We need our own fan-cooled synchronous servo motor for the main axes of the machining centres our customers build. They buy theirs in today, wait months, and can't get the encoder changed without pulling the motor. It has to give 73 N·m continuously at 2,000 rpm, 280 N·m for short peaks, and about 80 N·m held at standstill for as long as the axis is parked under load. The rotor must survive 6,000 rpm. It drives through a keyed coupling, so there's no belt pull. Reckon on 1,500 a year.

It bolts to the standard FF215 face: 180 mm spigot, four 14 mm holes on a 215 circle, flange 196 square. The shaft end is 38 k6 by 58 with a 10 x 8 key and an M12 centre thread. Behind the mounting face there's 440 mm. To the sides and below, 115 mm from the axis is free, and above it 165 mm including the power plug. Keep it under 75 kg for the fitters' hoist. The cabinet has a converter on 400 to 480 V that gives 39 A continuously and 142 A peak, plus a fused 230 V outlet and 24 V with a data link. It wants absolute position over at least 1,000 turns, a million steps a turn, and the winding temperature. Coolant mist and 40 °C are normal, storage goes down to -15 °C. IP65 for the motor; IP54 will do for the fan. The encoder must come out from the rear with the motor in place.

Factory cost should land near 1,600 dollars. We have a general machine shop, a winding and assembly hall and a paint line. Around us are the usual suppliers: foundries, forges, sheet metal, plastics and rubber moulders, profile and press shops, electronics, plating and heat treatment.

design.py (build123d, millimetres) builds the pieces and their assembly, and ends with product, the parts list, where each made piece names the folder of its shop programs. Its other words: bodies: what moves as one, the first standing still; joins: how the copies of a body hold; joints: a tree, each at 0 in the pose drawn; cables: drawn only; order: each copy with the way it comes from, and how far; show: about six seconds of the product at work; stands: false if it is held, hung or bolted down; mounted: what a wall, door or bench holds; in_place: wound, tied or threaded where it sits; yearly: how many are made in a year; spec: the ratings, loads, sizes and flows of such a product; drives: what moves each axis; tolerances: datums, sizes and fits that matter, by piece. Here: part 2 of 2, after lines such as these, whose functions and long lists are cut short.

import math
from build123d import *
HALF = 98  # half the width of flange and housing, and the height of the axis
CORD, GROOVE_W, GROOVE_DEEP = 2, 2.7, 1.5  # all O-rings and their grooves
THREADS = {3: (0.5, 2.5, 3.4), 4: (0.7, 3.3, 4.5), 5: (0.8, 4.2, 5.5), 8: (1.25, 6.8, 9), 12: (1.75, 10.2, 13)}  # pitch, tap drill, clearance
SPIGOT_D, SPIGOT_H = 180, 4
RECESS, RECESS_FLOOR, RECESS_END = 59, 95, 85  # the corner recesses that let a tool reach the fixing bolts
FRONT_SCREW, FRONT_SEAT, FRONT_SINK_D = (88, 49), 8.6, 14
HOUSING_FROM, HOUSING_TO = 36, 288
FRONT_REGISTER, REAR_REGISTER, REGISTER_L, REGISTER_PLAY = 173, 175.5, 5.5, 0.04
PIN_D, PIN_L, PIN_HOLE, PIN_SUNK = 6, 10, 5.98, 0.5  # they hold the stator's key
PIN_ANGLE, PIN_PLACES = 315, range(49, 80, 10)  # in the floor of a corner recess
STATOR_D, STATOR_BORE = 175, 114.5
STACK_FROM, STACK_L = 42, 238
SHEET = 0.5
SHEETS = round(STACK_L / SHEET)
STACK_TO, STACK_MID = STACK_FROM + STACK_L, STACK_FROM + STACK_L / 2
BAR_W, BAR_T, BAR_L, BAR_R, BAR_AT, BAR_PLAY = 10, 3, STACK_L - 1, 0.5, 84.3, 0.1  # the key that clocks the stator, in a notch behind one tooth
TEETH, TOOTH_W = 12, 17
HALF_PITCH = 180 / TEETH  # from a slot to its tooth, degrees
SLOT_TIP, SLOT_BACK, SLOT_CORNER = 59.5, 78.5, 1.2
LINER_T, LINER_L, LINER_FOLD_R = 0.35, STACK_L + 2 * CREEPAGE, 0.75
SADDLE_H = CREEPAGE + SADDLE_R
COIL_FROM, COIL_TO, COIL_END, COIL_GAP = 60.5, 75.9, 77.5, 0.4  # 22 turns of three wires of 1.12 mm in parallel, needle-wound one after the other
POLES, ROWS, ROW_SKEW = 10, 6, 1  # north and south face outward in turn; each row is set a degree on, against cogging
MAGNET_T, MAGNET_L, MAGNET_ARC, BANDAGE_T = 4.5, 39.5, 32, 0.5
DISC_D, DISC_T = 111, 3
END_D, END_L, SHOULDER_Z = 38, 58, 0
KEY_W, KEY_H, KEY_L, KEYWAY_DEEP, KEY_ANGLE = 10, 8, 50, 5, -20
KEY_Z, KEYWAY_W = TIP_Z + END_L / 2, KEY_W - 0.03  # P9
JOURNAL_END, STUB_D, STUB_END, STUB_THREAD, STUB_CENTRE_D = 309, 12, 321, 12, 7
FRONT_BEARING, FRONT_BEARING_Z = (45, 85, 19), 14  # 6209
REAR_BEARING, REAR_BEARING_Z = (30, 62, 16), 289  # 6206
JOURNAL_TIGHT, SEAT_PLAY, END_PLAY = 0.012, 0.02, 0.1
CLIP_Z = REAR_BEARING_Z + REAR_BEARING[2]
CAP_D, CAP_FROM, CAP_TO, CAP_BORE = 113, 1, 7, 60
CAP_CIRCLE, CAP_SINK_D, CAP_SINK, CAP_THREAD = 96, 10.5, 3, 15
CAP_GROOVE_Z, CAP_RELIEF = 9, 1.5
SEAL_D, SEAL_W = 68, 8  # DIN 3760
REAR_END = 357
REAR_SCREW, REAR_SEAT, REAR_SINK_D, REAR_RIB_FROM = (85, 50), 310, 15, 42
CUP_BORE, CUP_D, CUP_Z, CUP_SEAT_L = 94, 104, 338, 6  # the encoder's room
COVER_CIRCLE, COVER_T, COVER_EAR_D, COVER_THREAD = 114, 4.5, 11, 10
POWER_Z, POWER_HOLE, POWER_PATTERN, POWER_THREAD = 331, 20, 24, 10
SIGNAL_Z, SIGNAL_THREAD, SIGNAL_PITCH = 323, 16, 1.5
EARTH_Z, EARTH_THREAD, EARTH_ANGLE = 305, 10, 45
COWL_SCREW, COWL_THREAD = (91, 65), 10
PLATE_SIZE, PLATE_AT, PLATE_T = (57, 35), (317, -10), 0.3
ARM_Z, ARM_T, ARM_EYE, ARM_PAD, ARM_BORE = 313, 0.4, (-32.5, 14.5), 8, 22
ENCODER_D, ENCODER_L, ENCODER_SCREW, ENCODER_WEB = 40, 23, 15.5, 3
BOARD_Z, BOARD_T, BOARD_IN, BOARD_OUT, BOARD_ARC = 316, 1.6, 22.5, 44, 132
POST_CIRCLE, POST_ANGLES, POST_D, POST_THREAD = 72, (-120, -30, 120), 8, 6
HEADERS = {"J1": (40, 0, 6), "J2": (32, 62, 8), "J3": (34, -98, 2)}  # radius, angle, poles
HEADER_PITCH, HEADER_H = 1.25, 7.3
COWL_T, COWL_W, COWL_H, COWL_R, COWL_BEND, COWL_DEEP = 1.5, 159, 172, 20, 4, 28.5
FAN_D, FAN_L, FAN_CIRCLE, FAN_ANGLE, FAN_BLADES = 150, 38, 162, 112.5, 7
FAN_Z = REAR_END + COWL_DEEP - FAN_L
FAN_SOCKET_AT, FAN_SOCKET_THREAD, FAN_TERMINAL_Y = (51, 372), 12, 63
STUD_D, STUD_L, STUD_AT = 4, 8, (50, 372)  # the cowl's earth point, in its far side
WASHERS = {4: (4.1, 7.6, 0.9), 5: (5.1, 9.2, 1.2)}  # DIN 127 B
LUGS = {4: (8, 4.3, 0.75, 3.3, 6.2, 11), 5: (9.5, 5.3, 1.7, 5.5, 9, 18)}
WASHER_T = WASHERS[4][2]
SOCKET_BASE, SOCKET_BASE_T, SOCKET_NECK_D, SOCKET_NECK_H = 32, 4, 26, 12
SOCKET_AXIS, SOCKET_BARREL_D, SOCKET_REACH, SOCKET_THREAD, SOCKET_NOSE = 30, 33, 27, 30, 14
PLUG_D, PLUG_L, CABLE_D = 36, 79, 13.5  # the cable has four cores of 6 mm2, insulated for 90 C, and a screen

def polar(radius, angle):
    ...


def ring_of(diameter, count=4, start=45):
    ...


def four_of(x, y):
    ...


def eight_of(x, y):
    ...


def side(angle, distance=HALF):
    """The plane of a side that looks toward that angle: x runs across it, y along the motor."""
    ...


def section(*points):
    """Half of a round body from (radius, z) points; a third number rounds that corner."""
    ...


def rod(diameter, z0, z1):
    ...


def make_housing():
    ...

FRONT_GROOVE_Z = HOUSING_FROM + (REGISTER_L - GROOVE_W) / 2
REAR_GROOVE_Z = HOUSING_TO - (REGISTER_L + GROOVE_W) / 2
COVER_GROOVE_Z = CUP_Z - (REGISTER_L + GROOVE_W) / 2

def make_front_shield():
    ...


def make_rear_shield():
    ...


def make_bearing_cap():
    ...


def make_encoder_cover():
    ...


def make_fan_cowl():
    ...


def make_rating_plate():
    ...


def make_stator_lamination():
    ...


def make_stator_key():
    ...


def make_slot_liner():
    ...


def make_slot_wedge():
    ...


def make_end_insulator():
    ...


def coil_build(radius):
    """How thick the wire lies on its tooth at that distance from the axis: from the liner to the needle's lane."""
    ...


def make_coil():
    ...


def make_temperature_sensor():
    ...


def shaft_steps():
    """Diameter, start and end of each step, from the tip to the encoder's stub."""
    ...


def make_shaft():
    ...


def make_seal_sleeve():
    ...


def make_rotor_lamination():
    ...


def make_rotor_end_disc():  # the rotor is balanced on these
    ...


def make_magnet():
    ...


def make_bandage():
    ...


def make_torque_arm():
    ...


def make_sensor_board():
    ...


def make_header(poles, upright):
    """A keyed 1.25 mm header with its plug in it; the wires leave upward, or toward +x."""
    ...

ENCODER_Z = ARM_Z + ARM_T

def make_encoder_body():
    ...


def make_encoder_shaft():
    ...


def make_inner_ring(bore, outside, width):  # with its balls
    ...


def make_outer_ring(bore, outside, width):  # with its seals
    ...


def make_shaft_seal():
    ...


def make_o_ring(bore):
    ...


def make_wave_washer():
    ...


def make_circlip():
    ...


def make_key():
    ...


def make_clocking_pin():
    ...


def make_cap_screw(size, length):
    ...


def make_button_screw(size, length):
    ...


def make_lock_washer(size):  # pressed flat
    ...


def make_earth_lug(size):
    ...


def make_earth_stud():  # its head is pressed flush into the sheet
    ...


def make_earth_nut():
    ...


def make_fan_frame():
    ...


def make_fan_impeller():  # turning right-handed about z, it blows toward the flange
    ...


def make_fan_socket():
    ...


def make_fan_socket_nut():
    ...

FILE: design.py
def make_signal_socket():  # IEC 61076-2-101, M12 with eight poles
    with BuildPart() as socket:
        revolve(section((0, -19), (3.5, -19), (3.5, -15), (SIGNAL_THREAD / 2, -15), (SIGNAL_THREAD / 2, 0), (10, 0), (10, 3.5), (9.5, 4), (6, 4), (6, -5), (4.2, -5), (4.2, 3.5), (0, 3.5)), Axis.Z)
        with Locations((0, 0, 3.5)), Locations((0, 0), *ring_of(5.5, 7, 13)):
            Hole(0.45, 7)
    return socket.part


def make_socket_flange():
    seal = POWER_HOLE / 2 + 1
    with BuildPart() as flange:
        with BuildSketch():
            RectangleRounded(SOCKET_BASE, SOCKET_BASE, 4)
        extrude(amount=SOCKET_BASE_T)
        chamfer(flange.faces().sort_by(Axis.Z)[-1].edges(), 0.5)
        add(rod(SOCKET_NECK_D + 0.5, 0, SOCKET_NECK_H))
        with BuildSketch(Plane.XY.offset(SOCKET_NECK_H)):  # the swivel's catches
            with PolarLocations(SOCKET_NECK_D / 2, 4):
                Rectangle(4, 7)
        extrude(amount=-5)
        Hole(POWER_HOLE / 2)
        revolve(section((seal, 0), (seal + GROOVE_W, 0), (seal + GROOVE_W, GROOVE_DEEP), (seal, GROOVE_DEEP)), Axis.Z, mode=Mode.SUBTRACT)
        with GridLocations(POWER_PATTERN, POWER_PATTERN, 2, 2):
            Hole(THREADS[4][2] / 2)
            add(rod(7.4, SOCKET_BASE_T - 1.5, SOCKET_BASE_T), mode=Mode.SUBTRACT)
    return flange.part


def make_power_socket():
    neck, top = SOCKET_NECK_D / 2, SOCKET_AXIS + SOCKET_BARREL_D / 2
    barrel = Plane((0, 0, SOCKET_AXIS), z_dir=(-1, 0, 0))
    with BuildPart() as socket:
        revolve(section((0, 0), (POWER_HOLE / 2, 0), (POWER_HOLE / 2, SOCKET_NECK_H), (neck - 1, SOCKET_NECK_H), (neck - 1, SOCKET_NECK_H + 2), (neck, SOCKET_NECK_H + 2), (neck, top - 0.5, 3), (4.5, top - 0.5), (4.5, top + 1.5, 0.5), (0, top + 1.5)), Axis.Z)
        with Locations(barrel):
            with BuildPart(mode=Mode.PRIVATE) as arm:
                revolve(section((0, 0), (neck - 1, 0), (SOCKET_BARREL_D / 2, 11), (SOCKET_BARREL_D / 2, SOCKET_REACH), (SOCKET_THREAD / 2, SOCKET_REACH), (SOCKET_THREAD / 2, SOCKET_REACH + SOCKET_NOSE), (0, SOCKET_REACH + SOCKET_NOSE)), Axis.Z)
            add(arm.part)
    return socket.part


def make_power_plug():
    """From the coupling nut at z = 0 to the gland's nut."""
    r, nut, body = PLUG_D / 2, 25, 56
    with BuildPart() as plug:
        outside = [(r - 1, 0), (r, 1), (r, nut - 1), (r - 1.2, nut), (r - 0.5, nut + 1), (r - 0.5, body - 1), (r - 1.4, body), (r - 1.4, PLUG_L - 4), (r - 4.5, PLUG_L)]
        inside = [(CABLE_D / 2 + 3.5, PLUG_L), (CABLE_D / 2 + 3.5, PLUG_L - 2), (0, PLUG_L - 2), (0, SOCKET_NOSE), (SOCKET_THREAD / 2, SOCKET_NOSE), (SOCKET_THREAD / 2, 0)]
        revolve(section(*outside, *inside), Axis.Z)
        with BuildSketch(Plane.XY.offset(3)):  # grip flutes of the coupling nut
            with PolarLocations(r + 0.4, 5), GridLocations(1, 2.4, 1, 4):
                Circle(1.1)
        extrude(amount=nut - 9, mode=Mode.SUBTRACT)
        with BuildSketch(Plane.XY.offset(body + 2)):  # the ribs of the gland's nut
            with PolarLocations(r - 1.5, 12):
                Rectangle(2.6, 5.5)
        extrude(amount=9)
        with BuildSketch(Plane.XY.offset(body + 11)):  # and its spanner flats
            RegularPolygon(r - 0.7, 8, major_radius=False, rotation=22.5)
            Circle(r + 0.3, mode=Mode.INTERSECT)
        extrude(amount=7.5)
    return plug.part


# ---------------------------------------------------------------- assembly

MOTOR = Location(Plane((0, 0, HALF), x_dir=(0, 1, 0), z_dir=(1, 0, 0)))  # the axis lies along x, the shaft points to -x


def at(z, x=0.0, y=0.0, turn=0.0):
    return MOTOR * Location((x, y, z), (0, 0, turn))


def facing_front(z, x=0.0, y=0.0, turn=0.0):
    return at(z, x, y, turn) * Rot(180, 0, 0)


def on_side(angle, distance, across, z):
    return MOTOR * Location(side(angle, distance)) * Pos(across, z)


def on_board(name):
    radius, angle, _ = HEADERS[name]
    return at(BOARD_Z + BOARD_T, *polar(radius, angle), angle)


def on_stud(depth):
    return on_side(0, COWL_W / 2 - depth, *STUD_AT) * Rot(180, 0, 0)


def coil_head(radius):
    return STACK_TO + SADDLE_H + coil_build(radius)


COIL_ANGLES = [HALF_PITCH * (2 * k + 1) for k in range(TEETH)]
SLOT_ANGLES = [HALF_PITCH * 2 * k for k in range(TEETH)]
SENSOR_R, SENSOR_ANGLE = 66.5, COIL_ANGLES[-1]
COWL_TOP = REAR_END + COWL_DEEP + COWL_T
EARTH_AT = polar(COVER_CIRCLE / 2, EARTH_ANGLE)
SOCKET = Location((POWER_Z, 0, 2 * HALF))
O_RINGS = {
    "Front O-ring": FRONT_REGISTER - 2 * GROOVE_DEEP,
    "Rear O-ring": REAR_REGISTER - 2 * GROOVE_DEEP,
    "Cap O-ring": FRONT_BEARING[1] - 2 * GROOVE_DEEP,
    "Cover O-ring": CUP_BORE - 2 * GROOVE_DEEP,
    "Socket O-ring": POWER_HOLE + 2.5,
}

if __name__ == "__main__":
    stator_sheet, rotor_sheet, end_disc, magnet = make_stator_lamination(), make_rotor_lamination(), make_rotor_end_disc(), make_magnet()
    insulator, liner, wedge, coil, pin = make_end_insulator(), make_slot_liner(), make_slot_wedge(), make_coil(), make_clocking_pin()
    flange_screw, shield_screw, cap_screw = make_cap_screw(8, 45), make_cap_screw(8, 40), make_button_screw(5, 16)
    m4_screw, m3_screw, washer = make_cap_screw(4, 10), make_button_screw(3, 6), make_lock_washer(4)
    assembly = Compound(children=[
        at(0) * make_housing(),  # Housing-1
        at(0) * make_front_shield(),  # Front shield-1
        at(0) * make_rear_shield(),  # Rear shield-1
        at(0) * make_bearing_cap(),  # Bearing cap-1
        at(0) * make_encoder_cover(),  # Encoder cover-1
        at(REAR_END) * make_fan_cowl(),  # Fan cowl-1
        Location((PLATE_AT[0], -HALF, HALF + PLATE_AT[1]), (90, 0, 0)) * make_rating_plate(),  # Rating plate-1
        *[at(STACK_FROM + k * SHEET) * stator_sheet for k in range(SHEETS)],  # Stator lamination
        facing_front(STACK_FROM) * insulator,  # End insulator-1
        at(STACK_TO) * insulator,  # End insulator-2
        *[at(STACK_MID - LINER_L / 2, turn=a) * liner for a in SLOT_ANGLES],  # Slot liner
        *[on_side(a, SLOT_TIP + LINER_T, 0, STACK_MID) * Rot(0, 0, 90) * wedge for a in SLOT_ANGLES],  # Slot wedge
        *[at(STACK_MID, turn=a) * coil for a in COIL_ANGLES],  # Coil
        at(coil_head(SENSOR_R), *polar(SENSOR_R, SENSOR_ANGLE), SENSOR_ANGLE) * Rot(0, -HALF_PITCH, 0) * make_temperature_sensor(),  # Temperature sensor-1
        at(STACK_FROM, *polar(BAR_AT + BAR_T / 2, PIN_ANGLE), PIN_ANGLE) * make_stator_key(),  # Stator key-1
        *[on_side(PIN_ANGLE, RECESS_FLOOR - PIN_SUNK - PIN_L, 0, z) * pin for z in PIN_PLACES],  # Clocking pin
        at(0, turn=KEY_ANGLE) * make_shaft(),  # Shaft-1
        on_side(KEY_ANGLE, END_D / 2 - KEYWAY_DEEP, 0, KEY_Z) * Rot(0, 0, 90) * make_key(),  # Key-1
        at(0) * make_seal_sleeve(),  # Seal sleeve-1
        *[at(z) * end_disc for z in (STACK_FROM - DISC_T, STACK_TO)],  # Rotor end disc
        *[at(STACK_FROM + k * SHEET) * rotor_sheet for k in range(SHEETS)],  # Rotor lamination
        *[at(STACK_FROM + (row + 0.5) * STACK_L / ROWS - MAGNET_L / 2, turn=pole * 360 / POLES + row * ROW_SKEW) * magnet for row in range(ROWS) for pole in range(POLES)],  # Magnet
        at(STACK_FROM) * make_bandage(),  # Bandage-1
        at(FRONT_BEARING_Z) * make_inner_ring(*FRONT_BEARING),  # Front bearing inner ring-1
        at(FRONT_BEARING_Z) * make_outer_ring(*FRONT_BEARING),  # Front bearing outer ring-1
        at(REAR_BEARING_Z) * make_inner_ring(*REAR_BEARING),  # Rear bearing inner ring-1
        at(REAR_BEARING_Z) * make_outer_ring(*REAR_BEARING),  # Rear bearing outer ring-1
        at(CLIP_Z) * make_circlip(),  # Circlip-1
        at(CLIP_Z) * make_wave_washer(),  # Wave washer-1
        facing_front(CAP_FROM + SEAL_W + 0.5) * make_shaft_seal(),  # Shaft seal-1
        at(FRONT_GROOVE_Z + GROOVE_W / 2) * make_o_ring(O_RINGS["Front O-ring"]),  # Front O-ring-1
        at(REAR_GROOVE_Z + GROOVE_W / 2) * make_o_ring(O_RINGS["Rear O-ring"]),  # Rear O-ring-1
        at(CAP_GROOVE_Z + GROOVE_W / 2) * make_o_ring(O_RINGS["Cap O-ring"]),  # Cap O-ring-1
        at(COVER_GROOVE_Z + GROOVE_W / 2) * make_o_ring(O_RINGS["Cover O-ring"]),  # Cover O-ring-1
        SOCKET * Pos(0, 0, GROOVE_DEEP / 2) * make_o_ring(O_RINGS["Socket O-ring"]),  # Socket O-ring-1
        at(ARM_Z) * make_torque_arm(),  # Torque arm-1
        at(ENCODER_Z) * make_encoder_body(),  # Encoder body-1
        at(ENCODER_Z) * make_encoder_shaft(),  # Encoder shaft-1
        at(BOARD_Z) * make_sensor_board(),  # Sensor board-1
        on_board("J1") * make_header(HEADERS["J1"][2], False),  # Signal header-1
        on_board("J2") * make_header(HEADERS["J2"][2], True),  # Encoder header-1
        on_board("J3") * make_header(HEADERS["J3"][2], True),  # Sensor header-1
        on_side(0, HALF, 0, SIGNAL_Z) * make_signal_socket(),  # Signal socket-1
        facing_front(EARTH_Z, *EARTH_AT, EARTH_ANGLE + 90) * make_earth_lug(5),  # Earth lug-1
        facing_front(EARTH_Z - LUGS[5][2], *EARTH_AT) * make_lock_washer(5),  # Earth lock washer-1
        facing_front(EARTH_Z - LUGS[5][2] - WASHERS[5][2], *EARTH_AT) * make_cap_screw(5, 10),  # Earth screw-1
        SOCKET * make_socket_flange(),  # Socket flange-1
        SOCKET * make_power_socket(),  # Power socket-1
        SOCKET * Location((-SOCKET_REACH, 0, SOCKET_AXIS), (0, -90, 0)) * make_power_plug(),  # Power plug-1
        at(FAN_Z) * make_fan_frame(),  # Fan frame-1
        at(FAN_Z) * make_fan_impeller(),  # Fan impeller-1
        on_side(90, COWL_H / 2, -FAN_SOCKET_AT[0], FAN_SOCKET_AT[1]) * Rot(0, 0, 180) * make_fan_socket(),  # Fan socket-1
        on_side(90, COWL_H / 2 - COWL_T - 3, -FAN_SOCKET_AT[0], FAN_SOCKET_AT[1]) * make_fan_socket_nut(),  # Fan socket nut-1
        on_stud(0) * make_earth_stud(),  # Cowl earth stud-1
        on_stud(COWL_T) * make_earth_lug(STUD_D),  # Cowl earth lug-1
        on_stud(COWL_T + LUGS[STUD_D][2]) * washer,  # Cowl earth lock washer-1
        on_stud(COWL_T + LUGS[STUD_D][2] + WASHER_T) * make_earth_nut(),  # Cowl earth nut-1
        *[facing_front(FRONT_SEAT, *p) * flange_screw for p in eight_of(*FRONT_SCREW)],  # Flange screw
        *[at(REAR_SEAT, *p) * shield_screw for p in eight_of(*REAR_SCREW)],  # Shield screw
        *[facing_front(CAP_FROM + CAP_SINK, *p) * cap_screw for p in ring_of(CAP_CIRCLE)],  # Cap screw, thread lock
        *[at(CUP_Z + COVER_T, *p) * m4_screw for p in ring_of(COVER_CIRCLE)],  # Cover screw, thread lock
        *[at(REAR_END + COWL_T, *p) * washer for p in four_of(*COWL_SCREW)],  # Cowl lock washer
        *[at(REAR_END + COWL_T + WASHER_T, *p) * m4_screw for p in four_of(*COWL_SCREW)],  # Cowl screw
        *[at(COWL_TOP, *p) * washer for p in ring_of(FAN_CIRCLE, 2, FAN_ANGLE)],  # Fan lock washer
        *[at(COWL_TOP + WASHER_T, *p) * m4_screw for p in ring_of(FAN_CIRCLE, 2, FAN_ANGLE)],  # Fan screw
        *[SOCKET * Pos(*p, SOCKET_BASE_T - 1.5) * m4_screw for p in four_of(POWER_PATTERN / 2, POWER_PATTERN / 2)],  # Socket screw, thread lock
        *[at(BOARD_Z + BOARD_T, *polar(POST_CIRCLE / 2, a)) * m3_screw for a in POST_ANGLES],  # Board screw, thread lock
        *[at(ENCODER_Z, ARM_EYE[0], way * ARM_EYE[1]) * m3_screw for way in (1, -1)],  # Arm screw, thread lock
        *[facing_front(ARM_Z, 0, way * ENCODER_SCREW) * m3_screw for way in (1, -1)],  # Encoder screw, thread lock
        at(STUB_END + ENCODER_WEB) * make_cap_screw(5, 12),  # Stub screw, thread lock-1
    ])


# ---------------------------------------------------------------- wiring


def point(x, y, z):
    return (at(z, x, y)).position


def way(corners, radius):
    """A cable's points and directions along straights between the corners, rounded to that radius."""
    path = FilletPolyline(*corners, radius=radius) if len(corners) > 2 else Line(*corners)
    wire = Wire(path.edges())
    steps = max(2, round(wire.length / (0.6 * radius)))
    marks = [k / steps for k in range(steps + 1)]
    if (wire @ 0 - Vector(corners[0])).length > 0.1:
        return [["frame", list(wire @ (1 - t)), list(-(wire % (1 - t)))] for t in marks]
    return [["frame", list(wire @ t), list(wire % t)] for t in marks]


def on_coil(radius, angle):
    radius = min(radius, COIL_TO - 0.5)
    return point(*polar(radius, angle), coil_head(radius))


def laced(radius, z, start, end):
    """Corners of a wire that rises from one coil head, and runs round above the others toward an angle."""
    steps = max(2, round(abs(end - start) / 15))
    return [on_coil(radius, start), *[point(*polar(radius, start + (end - start) * k / steps), z) for k in range(1, steps)]]


def link(radius, z, start, end):
    return way([*laced(radius, z, start, end), on_coil(radius, end)], 11)


def to_socket(x, y, z):
    """Corners of a power lead from above the coil heads, back along the duct and up to its contact."""
    return [point(x, y, LEAD_Z), point(x, y, z), point(x, HALF, z)]

def fan_lead(pole, y, aside=0.0):
    return point(FAN_SOCKET_AT[0] + aside, y, FAN_SOCKET_AT[1] + pole * FAN_LEAD_PITCH)


LEAD_D, LEAD_Z, LANE = 4.2, 301.5, 3.5  # 6 mm2, class 155
WIRE_D = 3  # the coils' three wires in a thin sleeve
PAIR_R, U_R, V_R, W_R, STAR_R, LINK_Z = 62.5, 66, 70.5, 75, 79, 297  # the lanes above the rear coil heads
# Coils count from 0. Numbers 0, 3, 4, 7, 8 and 11 drive their teeth one way, the rest the other: with ten poles the phases lie 120 degrees apart.
U, V, W = ([COIL_ANGLES[k] for k in fed] for fed in ((8, 2), (5, 11), (0, 6)))  # each phase feeds two coils
STAR = (9, 10, 1, 3, 4, 7)  # their neighbours end at the star point
J1, J2, J3 = (polar(*HEADERS[name][:2]) for name in ("J1", "J2", "J3"))
PLUG_TOP, PLUG_SIDE = BOARD_Z + BOARD_T + HEADER_H, BOARD_Z + BOARD_T + 2.4
PLUG_END = (POWER_Z - SOCKET_REACH - PLUG_L + 2, 0, 2 * HALF + SOCKET_AXIS)
LUG_END = Vector(*EARTH_AT) + Vector(*polar(LUGS[5][5], EARTH_ANGLE + 90))
COWL_LUG_END = (COWL_W / 2 - COWL_T - LUGS[STUD_D][3] / 2, STUD_AT[0] + LUGS[STUD_D][5], STUD_AT[1])
FAN_LEAD_D, FAN_LEAD_Y, FAN_LEAD_PITCH = 1.8, COWL_H / 2 - 8, 3  # 0.75 mm2


def names(piece, count):
    return [f"{piece}-{k + 1}" for k in range(count)]


def made(folder, material, finish, **more):
    return {"folder": folder, "material": material, "finish": finish, **more}


def bought(name, material, finish, grams, **more):
    return {"bought": name, "material": material, "finish": finish, "grams": grams, **more}


def thread(male, d, pitch, start, end):
    return {"male": male, "d": d, "pitch": pitch, "from": list(start), "to": list(end)}


def seat(bearing, z):
    """A bearing's seat in a shield: H7, and true to the shield's register."""
    return {"at": [(bearing[1] + SEAT_PLAY) / 2, 0, z + bearing[2] / 2], "size": [-SEAT_PLAY, 0.01], "position": 0.03, "ra": 0.8}


def put(copies, direction, travel):
    return {"put": [copies] if isinstance(copies, str) else copies, "from": list(direction), "travel": travel}


FRONT, REAR, TOP, FAR, NEAR = (-1, 0, 0), (1, 0, 0), (0, 0, 1), (0, 1, 0), (0, -1, 0)
PAINT, EARTH_COLOUR = "#c4c6c8 paint", "#9bc53d plastic"
STATOR_SHEETS, ROTOR_SHEETS, PINS = names("Stator lamination", SHEETS), names("Rotor lamination", SHEETS), names("Clocking pin", len(PIN_PLACES))
MAGNETS, COILS, LINERS, WEDGES = names("Magnet", ROWS * POLES), names("Coil", TEETH), names("Slot liner", TEETH), names("Slot wedge", TEETH)
ENCODER = "absolute encoder 40 mm, 24 bit with 12 bit turn count, 24 V, blind hollow shaft 12"
FAN = "axial fan 150 x 38 with external-rotor motor and thermal cut-out, intake over the struts, 230 V 27 W, 2800 rpm, 330 m3/h, IP54"
POWER_SOCKET = "angled swivel power socket, 6 poles, 630 V 50 A, IP67"
FAN_SOCKET = "angled fan socket, 2 poles and earth, 250 V 6 A, IP67"
BEARING_6209, BEARING_6206 = "deep-groove ball bearing 6209-2RZ C3, 45 x 85 x 19", "deep-groove ball bearing 6206-2RZ C3, 30 x 62 x 16"

product = {
    "name": "Fan-cooled synchronous servo motor",
    "yearly": 1500,
    "pieces": {
        "Housing": made("housing", "aluminium 6063-T6", PAINT),
        "Front shield": made("front_shield", "aluminium A356", PAINT),
        "Rear shield": made("rear_shield", "aluminium A356", PAINT),
        "Bearing cap": made("bearing_cap", "steel C45", "zinc steel"),
        "Encoder cover": made("encoder_cover", "aluminium A356", "aluminium"),
        "Fan cowl": made("fan_cowl", "steel DC01", PAINT),
        "Rating plate": made("rating_plate", "PET", "#55575a plastic"),
        "Stator lamination": made("stator_lamination", "electrical steel M400-50A", "dark grey steel"),
        "Stator key": made("stator_key", "steel C45", "bright steel"),
        "End insulator": made("end_insulator", "PPS-GF40", "#d9cfb4 plastic"),
        "Slot liner": made("slot_liner", "PET", "#f0ead8 plastic"),  # class 155 asks for this film between two layers of aramid paper
        "Slot wedge": made("slot_wedge", "PET", "#f0ead8 plastic"),  # the same laminate
        "Shaft": made("shaft", "steel C45", "bright steel"),
        "Seal sleeve": made("seal_sleeve", "bearing steel 100Cr6", "bright steel"),
        "Rotor end disc": made("rotor_end_disc", "stainless steel 304", "stainless steel"),
        "Rotor lamination": made("rotor_lamination", "electrical steel M400-50A", "dark grey steel"),
        "Torque arm": made("torque_arm", "stainless spring steel 301", "stainless steel", flexible=True),
        "Sensor board": made("sensor_board", "FR4", "green"),
        "Coil": bought("enamelled copper winding wire 1.12 mm, class 200, 22 turns of three wires wound on the tooth and impregnated", "copper", "copper", 360),
        "Magnet": bought("NdFeB arc magnet N42UH, 112 x 103 x 39.5, 32 degrees", "neodymium", "nickel", 40),
        "Bandage": bought("glass-fibre bandage tape 10 x 0.25, two layers wound under tension", "glass fibre in resin", "#c9b86a plastic", 80),
        "Temperature sensor": bought("Pt1000 winding temperature sensor", "ceramic in PTFE", "white plastic", 1),
        "Clocking pin": {"bought": f"ISO2338 {PIN_D}x{PIN_L}"},
        "Key": bought("parallel key DIN6885 A 10 x 8 x 50, steel C45", "steel C45", "bright steel", 30),
        "Front bearing inner ring": bought(BEARING_6209, "bearing steel 100Cr6", "bright steel", 200),
        "Front bearing outer ring": bought(BEARING_6209, "bearing steel 100Cr6", "bright steel", 215),
        "Rear bearing inner ring": bought(BEARING_6206, "bearing steel 100Cr6", "bright steel", 90),
        "Rear bearing outer ring": bought(BEARING_6206, "bearing steel 100Cr6", "bright steel", 110),
        "Circlip": bought("shaft circlip DIN 471 30 x 1.5, groove 28.6 x 1.6", "spring steel", "blackened spring steel", 3.2, flexible=True),
        "Wave washer": bought("wave spring washer for bearing 6206, 61.6 x 52.3 x 0.7, 120 N", "spring steel", "bright steel", 4.6),
        "Shaft seal": bought("rotary shaft seal 48 x 68 x 8, type A, fkm", "rubber FKM", "#7a3b32 rubber", 28),
        **{name: {"bought": f"ORING {bore:g}x{CORD}", "material": "rubber FKM"} for name, bore in O_RINGS.items()},
        "Encoder body": bought(ENCODER, "aluminium", "black paint", 80, threads=[thread(False, 3, 0.5, (0, y, 0), (0, y, 8)) for y in (ENCODER_SCREW, -ENCODER_SCREW)]),
        "Encoder shaft": bought(ENCODER, "stainless steel", "stainless steel", 30),
        "Signal header": bought("JST GH header with plug, 6 poles, side entry", "PA9T", "#e8e2d0 plastic", 0.5),
        "Encoder header": bought("JST GH header with plug, 8 poles, top entry", "PA9T", "#e8e2d0 plastic", 0.6),
        "Sensor header": bought("JST GH header with plug, 2 poles, top entry", "PA9T", "#e8e2d0 plastic", 0.2),
        "Signal socket": bought("circular connector M12 A, 8 pins, panel, front mount, 30 V, 2 A", "brass, nickel plated", "nickel", 21, threads=[thread(True, SIGNAL_THREAD, SIGNAL_PITCH, (0, 0, -15), (0, 0, 0))]),
        "Earth lug": bought("bare ring terminal 6 mm2, M5", "copper, tinned", "tin", 2.2),
        "Earth lock washer": bought("spring lock washer M5, DIN 127 B, 5.1 x 9.2 x 1.2", "spring steel", "zinc steel", 0.4),
        "Cowl earth stud": {"bought": f"STUD M{STUD_D}x{STUD_L}", "finish": "zinc steel"},
        "Cowl earth lug": bought("bare ring terminal 0.5 to 1.5 mm2, M4", "copper, tinned", "tin", 0.6),
        "Cowl earth nut": {"bought": f"ISO4032 M{STUD_D}", "finish": "zinc steel"},
        "Socket flange": bought(POWER_SOCKET, "zinc", PAINT, 35),
        "Power socket": bought(POWER_SOCKET, "zinc", PAINT, 190, threads=[thread(True, SOCKET_THREAD, 1.5, (-SOCKET_REACH, 0, SOCKET_AXIS), (-SOCKET_REACH - SOCKET_NOSE, 0, SOCKET_AXIS))]),
        "Power plug": bought("straight power plug, 6 poles, 630 V 50 A, IP67, with cable gland", "brass, nickel plated", "nickel", 260, threads=[thread(False, SOCKET_THREAD, 1.5, (0, 0, 0), (0, 0, SOCKET_NOSE))]),
        "Fan frame": bought(FAN, "die-cast aluminium", "black paint", 560, threads=[thread(False, 4, 0.7, (*p, FAN_L), (*p, FAN_L - 9)) for p in ring_of(FAN_CIRCLE, 2, FAN_ANGLE)]),
        "Fan impeller": bought(FAN, "steel", "black paint", 340),
        "Fan socket": bought(FAN_SOCKET, "zinc", PAINT, 45, threads=[thread(True, FAN_SOCKET_THREAD, 1, (0, 0, -8), (0, 0, 0))]),
        "Fan socket nut": bought("lock nut M12 x 1", "brass, nickel plated", "nickel", 2, threads=[thread(False, FAN_SOCKET_THREAD, 1, (0, 0, 0), (0, 0, 3))]),
        "Flange screw": {"bought": "ISO4762 M8x45", "finish": "blackened steel"},
        "Shield screw": {"bought": "ISO4762 M8x40", "finish": "blackened steel"},
        "Cap screw, thread lock": {"bought": "ISO7380 M5x16", "finish": "zinc steel"},
        **{name: {"bought": "ISO4762 M4x10", "finish": "zinc steel"} for name in ("Cover screw, thread lock", "Cowl screw", "Fan screw", "Socket screw, thread lock")},
        **{name: {"bought": "ISO7380 M3x6", "finish": "zinc steel"} for name in ("Board screw, thread lock", "Arm screw, thread lock", "Encoder screw, thread lock")},
        **{name: bought("spring lock washer M4, DIN 127 B, 4.1 x 7.6 x 0.9", "spring steel", "zinc steel", 0.2) for name in ("Cowl lock washer", "Fan lock washer", "Cowl earth lock washer")},
        "Stub screw, thread lock": {"bought": "ISO4762 M5x12", "finish": "zinc steel"},
        "Earth screw": {"bought": "ISO4762 M5x10", "finish": "zinc steel"},
    },
    "bodies": {
        "frame": ["Housing-1"],
        "rotor": ["Shaft-1", "Key-1", "Seal sleeve-1", *names("Rotor end disc", 2), *ROTOR_SHEETS, *MAGNETS, "Bandage-1", "Front bearing inner ring-1", "Rear bearing inner ring-1", "Circlip-1", "Encoder shaft-1", "Stub screw, thread lock-1"],
        "impeller": ["Fan impeller-1"],
    },
    "joins": [
        *[[sheet, "Housing-1", "press"] for sheet in STATOR_SHEETS],
        *[[piece, "Shaft-1", "press"] for piece in (*ROTOR_SHEETS, *names("Rotor end disc", 2), "Seal sleeve-1", "Front bearing inner ring-1", "Rear bearing inner ring-1", "Key-1")],
        *[[pin, piece, "press"] for pin in PINS for piece in ("Housing-1", "Stator key-1")],
        ["Cowl earth stud-1", "Fan cowl-1", "press"],
        ["Shaft seal-1", "Bearing cap-1", "press"],
        ["End insulator-1", STATOR_SHEETS[0], "glue"],
        ["End insulator-2", STATOR_SHEETS[-1], "glue"],
        *[[piece, "End insulator-2", "glue"] for piece in (*COILS, *LINERS)],
        *[[wedge, liner, "glue"] for wedge, liner in zip(WEDGES, LINERS)],
        ["Temperature sensor-1", COILS[-1], "glue"],
        *[[tile, ROTOR_SHEETS[(2 * (k // POLES) + 1) * SHEETS // (2 * ROWS)], "glue"] for k, tile in enumerate(MAGNETS)],
        *[["Bandage-1", tile, "glue"] for tile in MAGNETS[::POLES]],
        *[[f"{name} header-1", "Sensor board-1", "solder"] for name in ("Signal", "Encoder", "Sensor")],
        ["Rating plate-1", "Rear shield-1", "glue"],
    ],
    "joints": [
        {"name": "shaft", "type": "hinge", "on": "frame", "moves": "rotor", "at": [0, 0, HALF], "axis": [1, 0, 0]},
        {"name": "fan", "type": "hinge", "on": "frame", "moves": "impeller", "at": [FAN_Z + FAN_L / 2, 0, HALF], "axis": [1, 0, 0]},
    ],
    "drives": [
        {"joint": "shaft", "by": ["Coil-1", "Magnet-1"], "rated": 73, "peak": 280, "speed": 2000 * 6, "brake": False},  # the rated speed; with less torque it runs to 3900 rpm
        {"joint": "fan", "by": ["Fan frame-1", "Fan impeller-1"], "rated": 0.04, "peak": 0.06, "speed": 2800 * 6, "brake": False},
    ],
    # Supply: the converter in its cabinet gives three phases, 400 to 480 V, 39 A at stall and 142 A for moments, and cuts them on a stop.
    #   orange cable > power plug > power socket > leads U, V, W of 6 mm2 > coils, two in series and two such pairs in parallel > star point
    #   earth: power socket > lead of 6 mm2 > earth lug on the rear shield
    # Fan: 230 V, 0.12 A from the cabinet, fused there > fan socket > live, neutral and earth > the fan's terminal block and its thermal cut-out
    #   earth: fan socket > a second lead > the cowl's own stud
    # Signal: 24 V, 0.15 A and the data link from the converter > signal socket > sensor board J1; J2 > encoder; J3 > Pt1000 on a coil head.
    # The fan's and the signal's outer cables belong to the cabinet. The lacing that ties the leads to the coil heads is left out
    "cables": [
        {"d": CABLE_D, "finish": "#f08a3c plastic", "through": way([PLUG_END, (124, 0, PLUG_END[2] - 2), (124, 120, 212), (158, 196, 194), (210, 224, 170), (260, 242, 132), (300, 252, 85), (335, 258, 38), (380, 263, CABLE_D / 2), (470, 270, CABLE_D / 2)], 45)},
        {"d": LEAD_D, "finish": "red plastic", "through": way([*laced(U_R, LEAD_Z, U[0] + 5, 105), *to_socket(-LANE, 63, POWER_Z + LANE)], 13)},
        {"d": LEAD_D, "finish": "blue plastic", "through": way([*laced(V_R, LEAD_Z, V[0] - 2, 105), *to_socket(-LANE, 70, POWER_Z - LANE + 0.5)], 13)},
        {"d": LEAD_D, "finish": "black plastic", "through": way([*laced(V_R, LEAD_Z, W[0], 75), *to_socket(LANE, 70, POWER_Z - LANE + 0.5)], 13)},
        {"d": LEAD_D, "finish": EARTH_COLOUR, "through": way([point(LUG_END.X, LUG_END.Y, EARTH_Z - LUGS[5][3] / 2), *to_socket(LANE + 2, 64, POWER_Z + LANE)], 13)},
        {"d": WIRE_D, "finish": "red plastic", "through": link(U_R, LINK_Z, U[0] - 5, U[1])},
        {"d": WIRE_D, "finish": "blue plastic", "through": link(V_R, LINK_Z, V[0] + 2, V[1])},
        {"d": WIRE_D, "finish": "black plastic", "through": link(W_R, LEAD_Z + 1, *W)},
        *[{"d": WIRE_D, "finish": "white plastic", "through": link(STAR_R, LINK_Z, COIL_ANGLES[a], COIL_ANGLES[a] + (b - a) % TEETH * 2 * HALF_PITCH)} for a, b in zip(STAR, STAR[1:])],
        *[{"d": WIRE_D, "finish": "copper", "through": link(PAIR_R, LINK_Z - 1, a, a + 2 * HALF_PITCH)} for a in COIL_ANGLES[::2]],
        {"d": 3.5, "finish": "#3f8f4f plastic", "through": [["frame", list(point(HALF - 19, 0, SIGNAL_Z)), NEAR], ["frame", list(point(J1[0] + 5, 0, PLUG_SIDE)), NEAR]]},
        {"d": 3, "finish": "grey plastic", "through": way([point(*polar(ENCODER_D / 2, HEADERS["J2"][1]), PLUG_TOP + 9.5), point(*J2, PLUG_TOP + 9.5), point(*J2, PLUG_TOP)], 9.3)},
        {"d": 2, "finish": "white plastic", "through": way([point(*polar(SENSOR_R - 0.6, SENSOR_ANGLE), coil_head(SENSOR_R) + 2.4), point(64, -8, 303), point(62, -3, 312), point(62, -3, 326), point(36, -3, 326), point(28, -18, 333), point(10, -31, 333), point(*J3, 333), point(*J3, PLUG_TOP)], 6.5)},
        *[{"d": FAN_LEAD_D, "finish": colour, "through": way([fan_lead(k, FAN_LEAD_Y), fan_lead(k, FAN_TERMINAL_Y)], 20)} for k, colour in ((-1, "brown plastic"), (0, "blue plastic"), (1, EARTH_COLOUR))],
        {"d": FAN_LEAD_D, "finish": EARTH_COLOUR, "through": way([fan_lead(1, FAN_LEAD_Y, 2), fan_lead(1, FAN_LEAD_Y - 8, 2), point(COWL_LUG_END[0], FAN_LEAD_Y - 8, STUD_AT[1]), point(*COWL_LUG_END)], 6)},
    ],
    "order": [
        {"put": ["Housing-1"]},
        {"group": "stator", "steps": [
            {"put": STATOR_SHEETS[:1]},
            *[put(sheet, REAR, 5) for sheet in STATOR_SHEETS[1:]],
            put("Stator key-1", (0, *polar(1, PIN_ANGLE)), 10),
            put("End insulator-1", FRONT, 20),
            put("End insulator-2", REAR, 20),
            put(LINERS, REAR, 270),
            {"put": COILS, "in_place": "wound"},  # from the bore, through the open mouths
            put(WEDGES, REAR, 270),
            put("Temperature sensor-1", REAR, 10),
        ]},
        put("@stator", REAR, 270),  # into the heated housing
        put(PINS, (0, *polar(1, PIN_ANGLE)), 30),
        {"group": "rotor", "steps": [
            {"put": ["Shaft-1"]},
            *[put(piece, REAR, 290) for piece in ("Rotor end disc-1", *ROTOR_SHEETS, "Rotor end disc-2")],
            *[put(tile, (0, *polar(1, k % POLES * 360 / POLES + k // POLES * ROW_SKEW + MAGNET_ARC / 2)), 10) for k, tile in enumerate(MAGNETS)],
            {"put": ["Bandage-1"], "in_place": "wound"},
            put(["Rear bearing inner ring-1", "Rear bearing outer ring-1"], REAR, 40),
            put("Circlip-1", REAR, 20),
            {"group": "front shield", "steps": [
                {"put": ["Front shield-1"]},
                put("Front O-ring-1", REAR, 10),
                put(["Front bearing inner ring-1", "Front bearing outer ring-1"], FRONT, 45),
            ]},
            put("@front shield", FRONT, 110),
            put("Seal sleeve-1", FRONT, 80),
            {"group": "cap", "steps": [{"put": ["Bearing cap-1"]}, put("Shaft seal-1", FRONT, 15), put("Cap O-ring-1", REAR, 10)]},
            put("@cap", FRONT, 80),
            put(names("Cap screw, thread lock", 4), FRONT, 30),
        ]},
        put("@rotor", FRONT, 310),
        put(names("Flange screw", 8), FRONT, 60),
        {"group": "rear shield", "steps": [
            {"put": ["Rear shield-1"]},
            put("Rear O-ring-1", FRONT, 10),
            put("Wave washer-1", FRONT, 35),
            put("Earth lug-1", FRONT, 30),
            put("Earth lock washer-1", FRONT, 30),
            put("Earth screw-1", FRONT, 40),
        ]},
        put("@rear shield", REAR, 45),
        put(names("Shield screw", 8), REAR, 90),
        put("Socket O-ring-1", TOP, 10),
        put("Socket flange-1", TOP, 20),
        put(names("Socket screw, thread lock", 4), TOP, 25),
        put("Power socket-1", TOP, 20),
        put("Signal socket-1", FAR, 25),
        {"group": "board", "steps": [{"put": ["Sensor board-1"]}, put(["Signal header-1", "Encoder header-1", "Sensor header-1"], REAR, 10)]},
        put("@board", REAR, 45),
        put(names("Board screw, thread lock", 3), REAR, 45),
        {"group": "encoder", "steps": [{"put": ["Encoder body-1", "Encoder shaft-1"]}, put("Torque arm-1", FRONT, 10), put(names("Encoder screw, thread lock", 2), FRONT, 10)]},
        put("@encoder", REAR, 45),
        put("Stub screw, thread lock-1", REAR, 45),
        put(names("Arm screw, thread lock", 2), REAR, 50),
        {"group": "cover", "steps": [{"put": ["Encoder cover-1"]}, put("Cover O-ring-1", FRONT, 10)]},
        put("@cover", REAR, 25),
        put(names("Cover screw, thread lock", 4), REAR, 25),
        {"group": "cowl", "steps": [
            {"put": ["Fan cowl-1"]},
            put("Cowl earth stud-1", FAR, 12),
            *[put(f"Cowl earth {piece}-1", NEAR, 12) for piece in ("lug", "lock washer", "nut")],
            put("Fan socket-1", TOP, 15),
            put("Fan socket nut-1", (0, 0, -1), 8),
            put(["Fan frame-1", "Fan impeller-1"], FRONT, 40),
            put(names("Fan lock washer", 2), REAR, 5),
            put(names("Fan screw", 2), REAR, 15),
        ]},
        put("@cowl", REAR, 15),
        put(names("Cowl lock washer", 4), REAR, 35),
        put(names("Cowl screw", 4), REAR, 50),
        put("Rating plate-1", NEAR, 10),
        put("Key-1", (0, *polar(1, KEY_ANGLE)), 12),
        put("Power plug-1", FRONT, 20),
    ],
    "show": [
        {"move": {"fan": 720}, "seconds": 1},
        {"move": {"shaft": 720, "fan": 2160}, "seconds": 2},
        {"move": {"shaft": 540, "fan": 2880}, "seconds": 1},
        {"move": {"shaft": 0, "fan": 4320}, "seconds": 2},
    ],
    "tolerances": {
        "Front shield": {"general": "ISO 2768-mK", "datums": [[HALF - 4, 0, 0], [SPIGOT_D / 2, 0, -SPIGOT_H / 2]], "features": [
            {"at": [SPIGOT_D / 2, 0, -SPIGOT_H / 2], "size": "js6"},  # the standard's j6 lies 0.0015 higher
            seat(FRONT_BEARING, FRONT_BEARING_Z),
        ]},
        "Rear shield": {"general": "ISO 2768-mK", "datums": [[HALF - 2, 0, HOUSING_TO], [(REAR_REGISTER - REGISTER_PLAY) / 2, 0, HOUSING_TO - 0.7]], "features": [seat(REAR_BEARING, REAR_BEARING_Z)]},
        "Housing": {"general": "ISO 2768-mK", "datums": [[HALF - 2, 0, HOUSING_TO], [STATOR_D / 2, 0, STACK_MID]], "features": [{"at": [d / 2, 0, z], "size": "H7"} for d, z in ((STATOR_D, STACK_MID), (REAR_REGISTER, HOUSING_TO - REGISTER_L / 2))]},
        "Shaft": {"general": "ISO 2768-mK", "features": [{"at": [0, d / 2, (start + end) / 2], "size": "js5", "position": 0.02, "ra": 0.8} for d, start, end in (shaft_steps()[k] for k in (0, 2, 7))]},  # drawn oversize: k6 at the end and the front journal, near m5 at the rear one
        "together": [["Housing", "Stator key"]],
    },
    "stands": False,
    "mounted": ["Front shield-1"],
    "spec": {
        "grams": 64700,
        "volts": 400,
        "watts": 15300,  # at the shaft
        "ip": 65,  # of the motor; its fan has IP54
        "rpm": 6000,  # the most that the rotor bears
        "mates": [["Front shield-1", "PCD 215"], ["Shaft-1", "M12"]],
        "loads": [{"joint": "shaft", "newton_metres": 280}],
    },
}
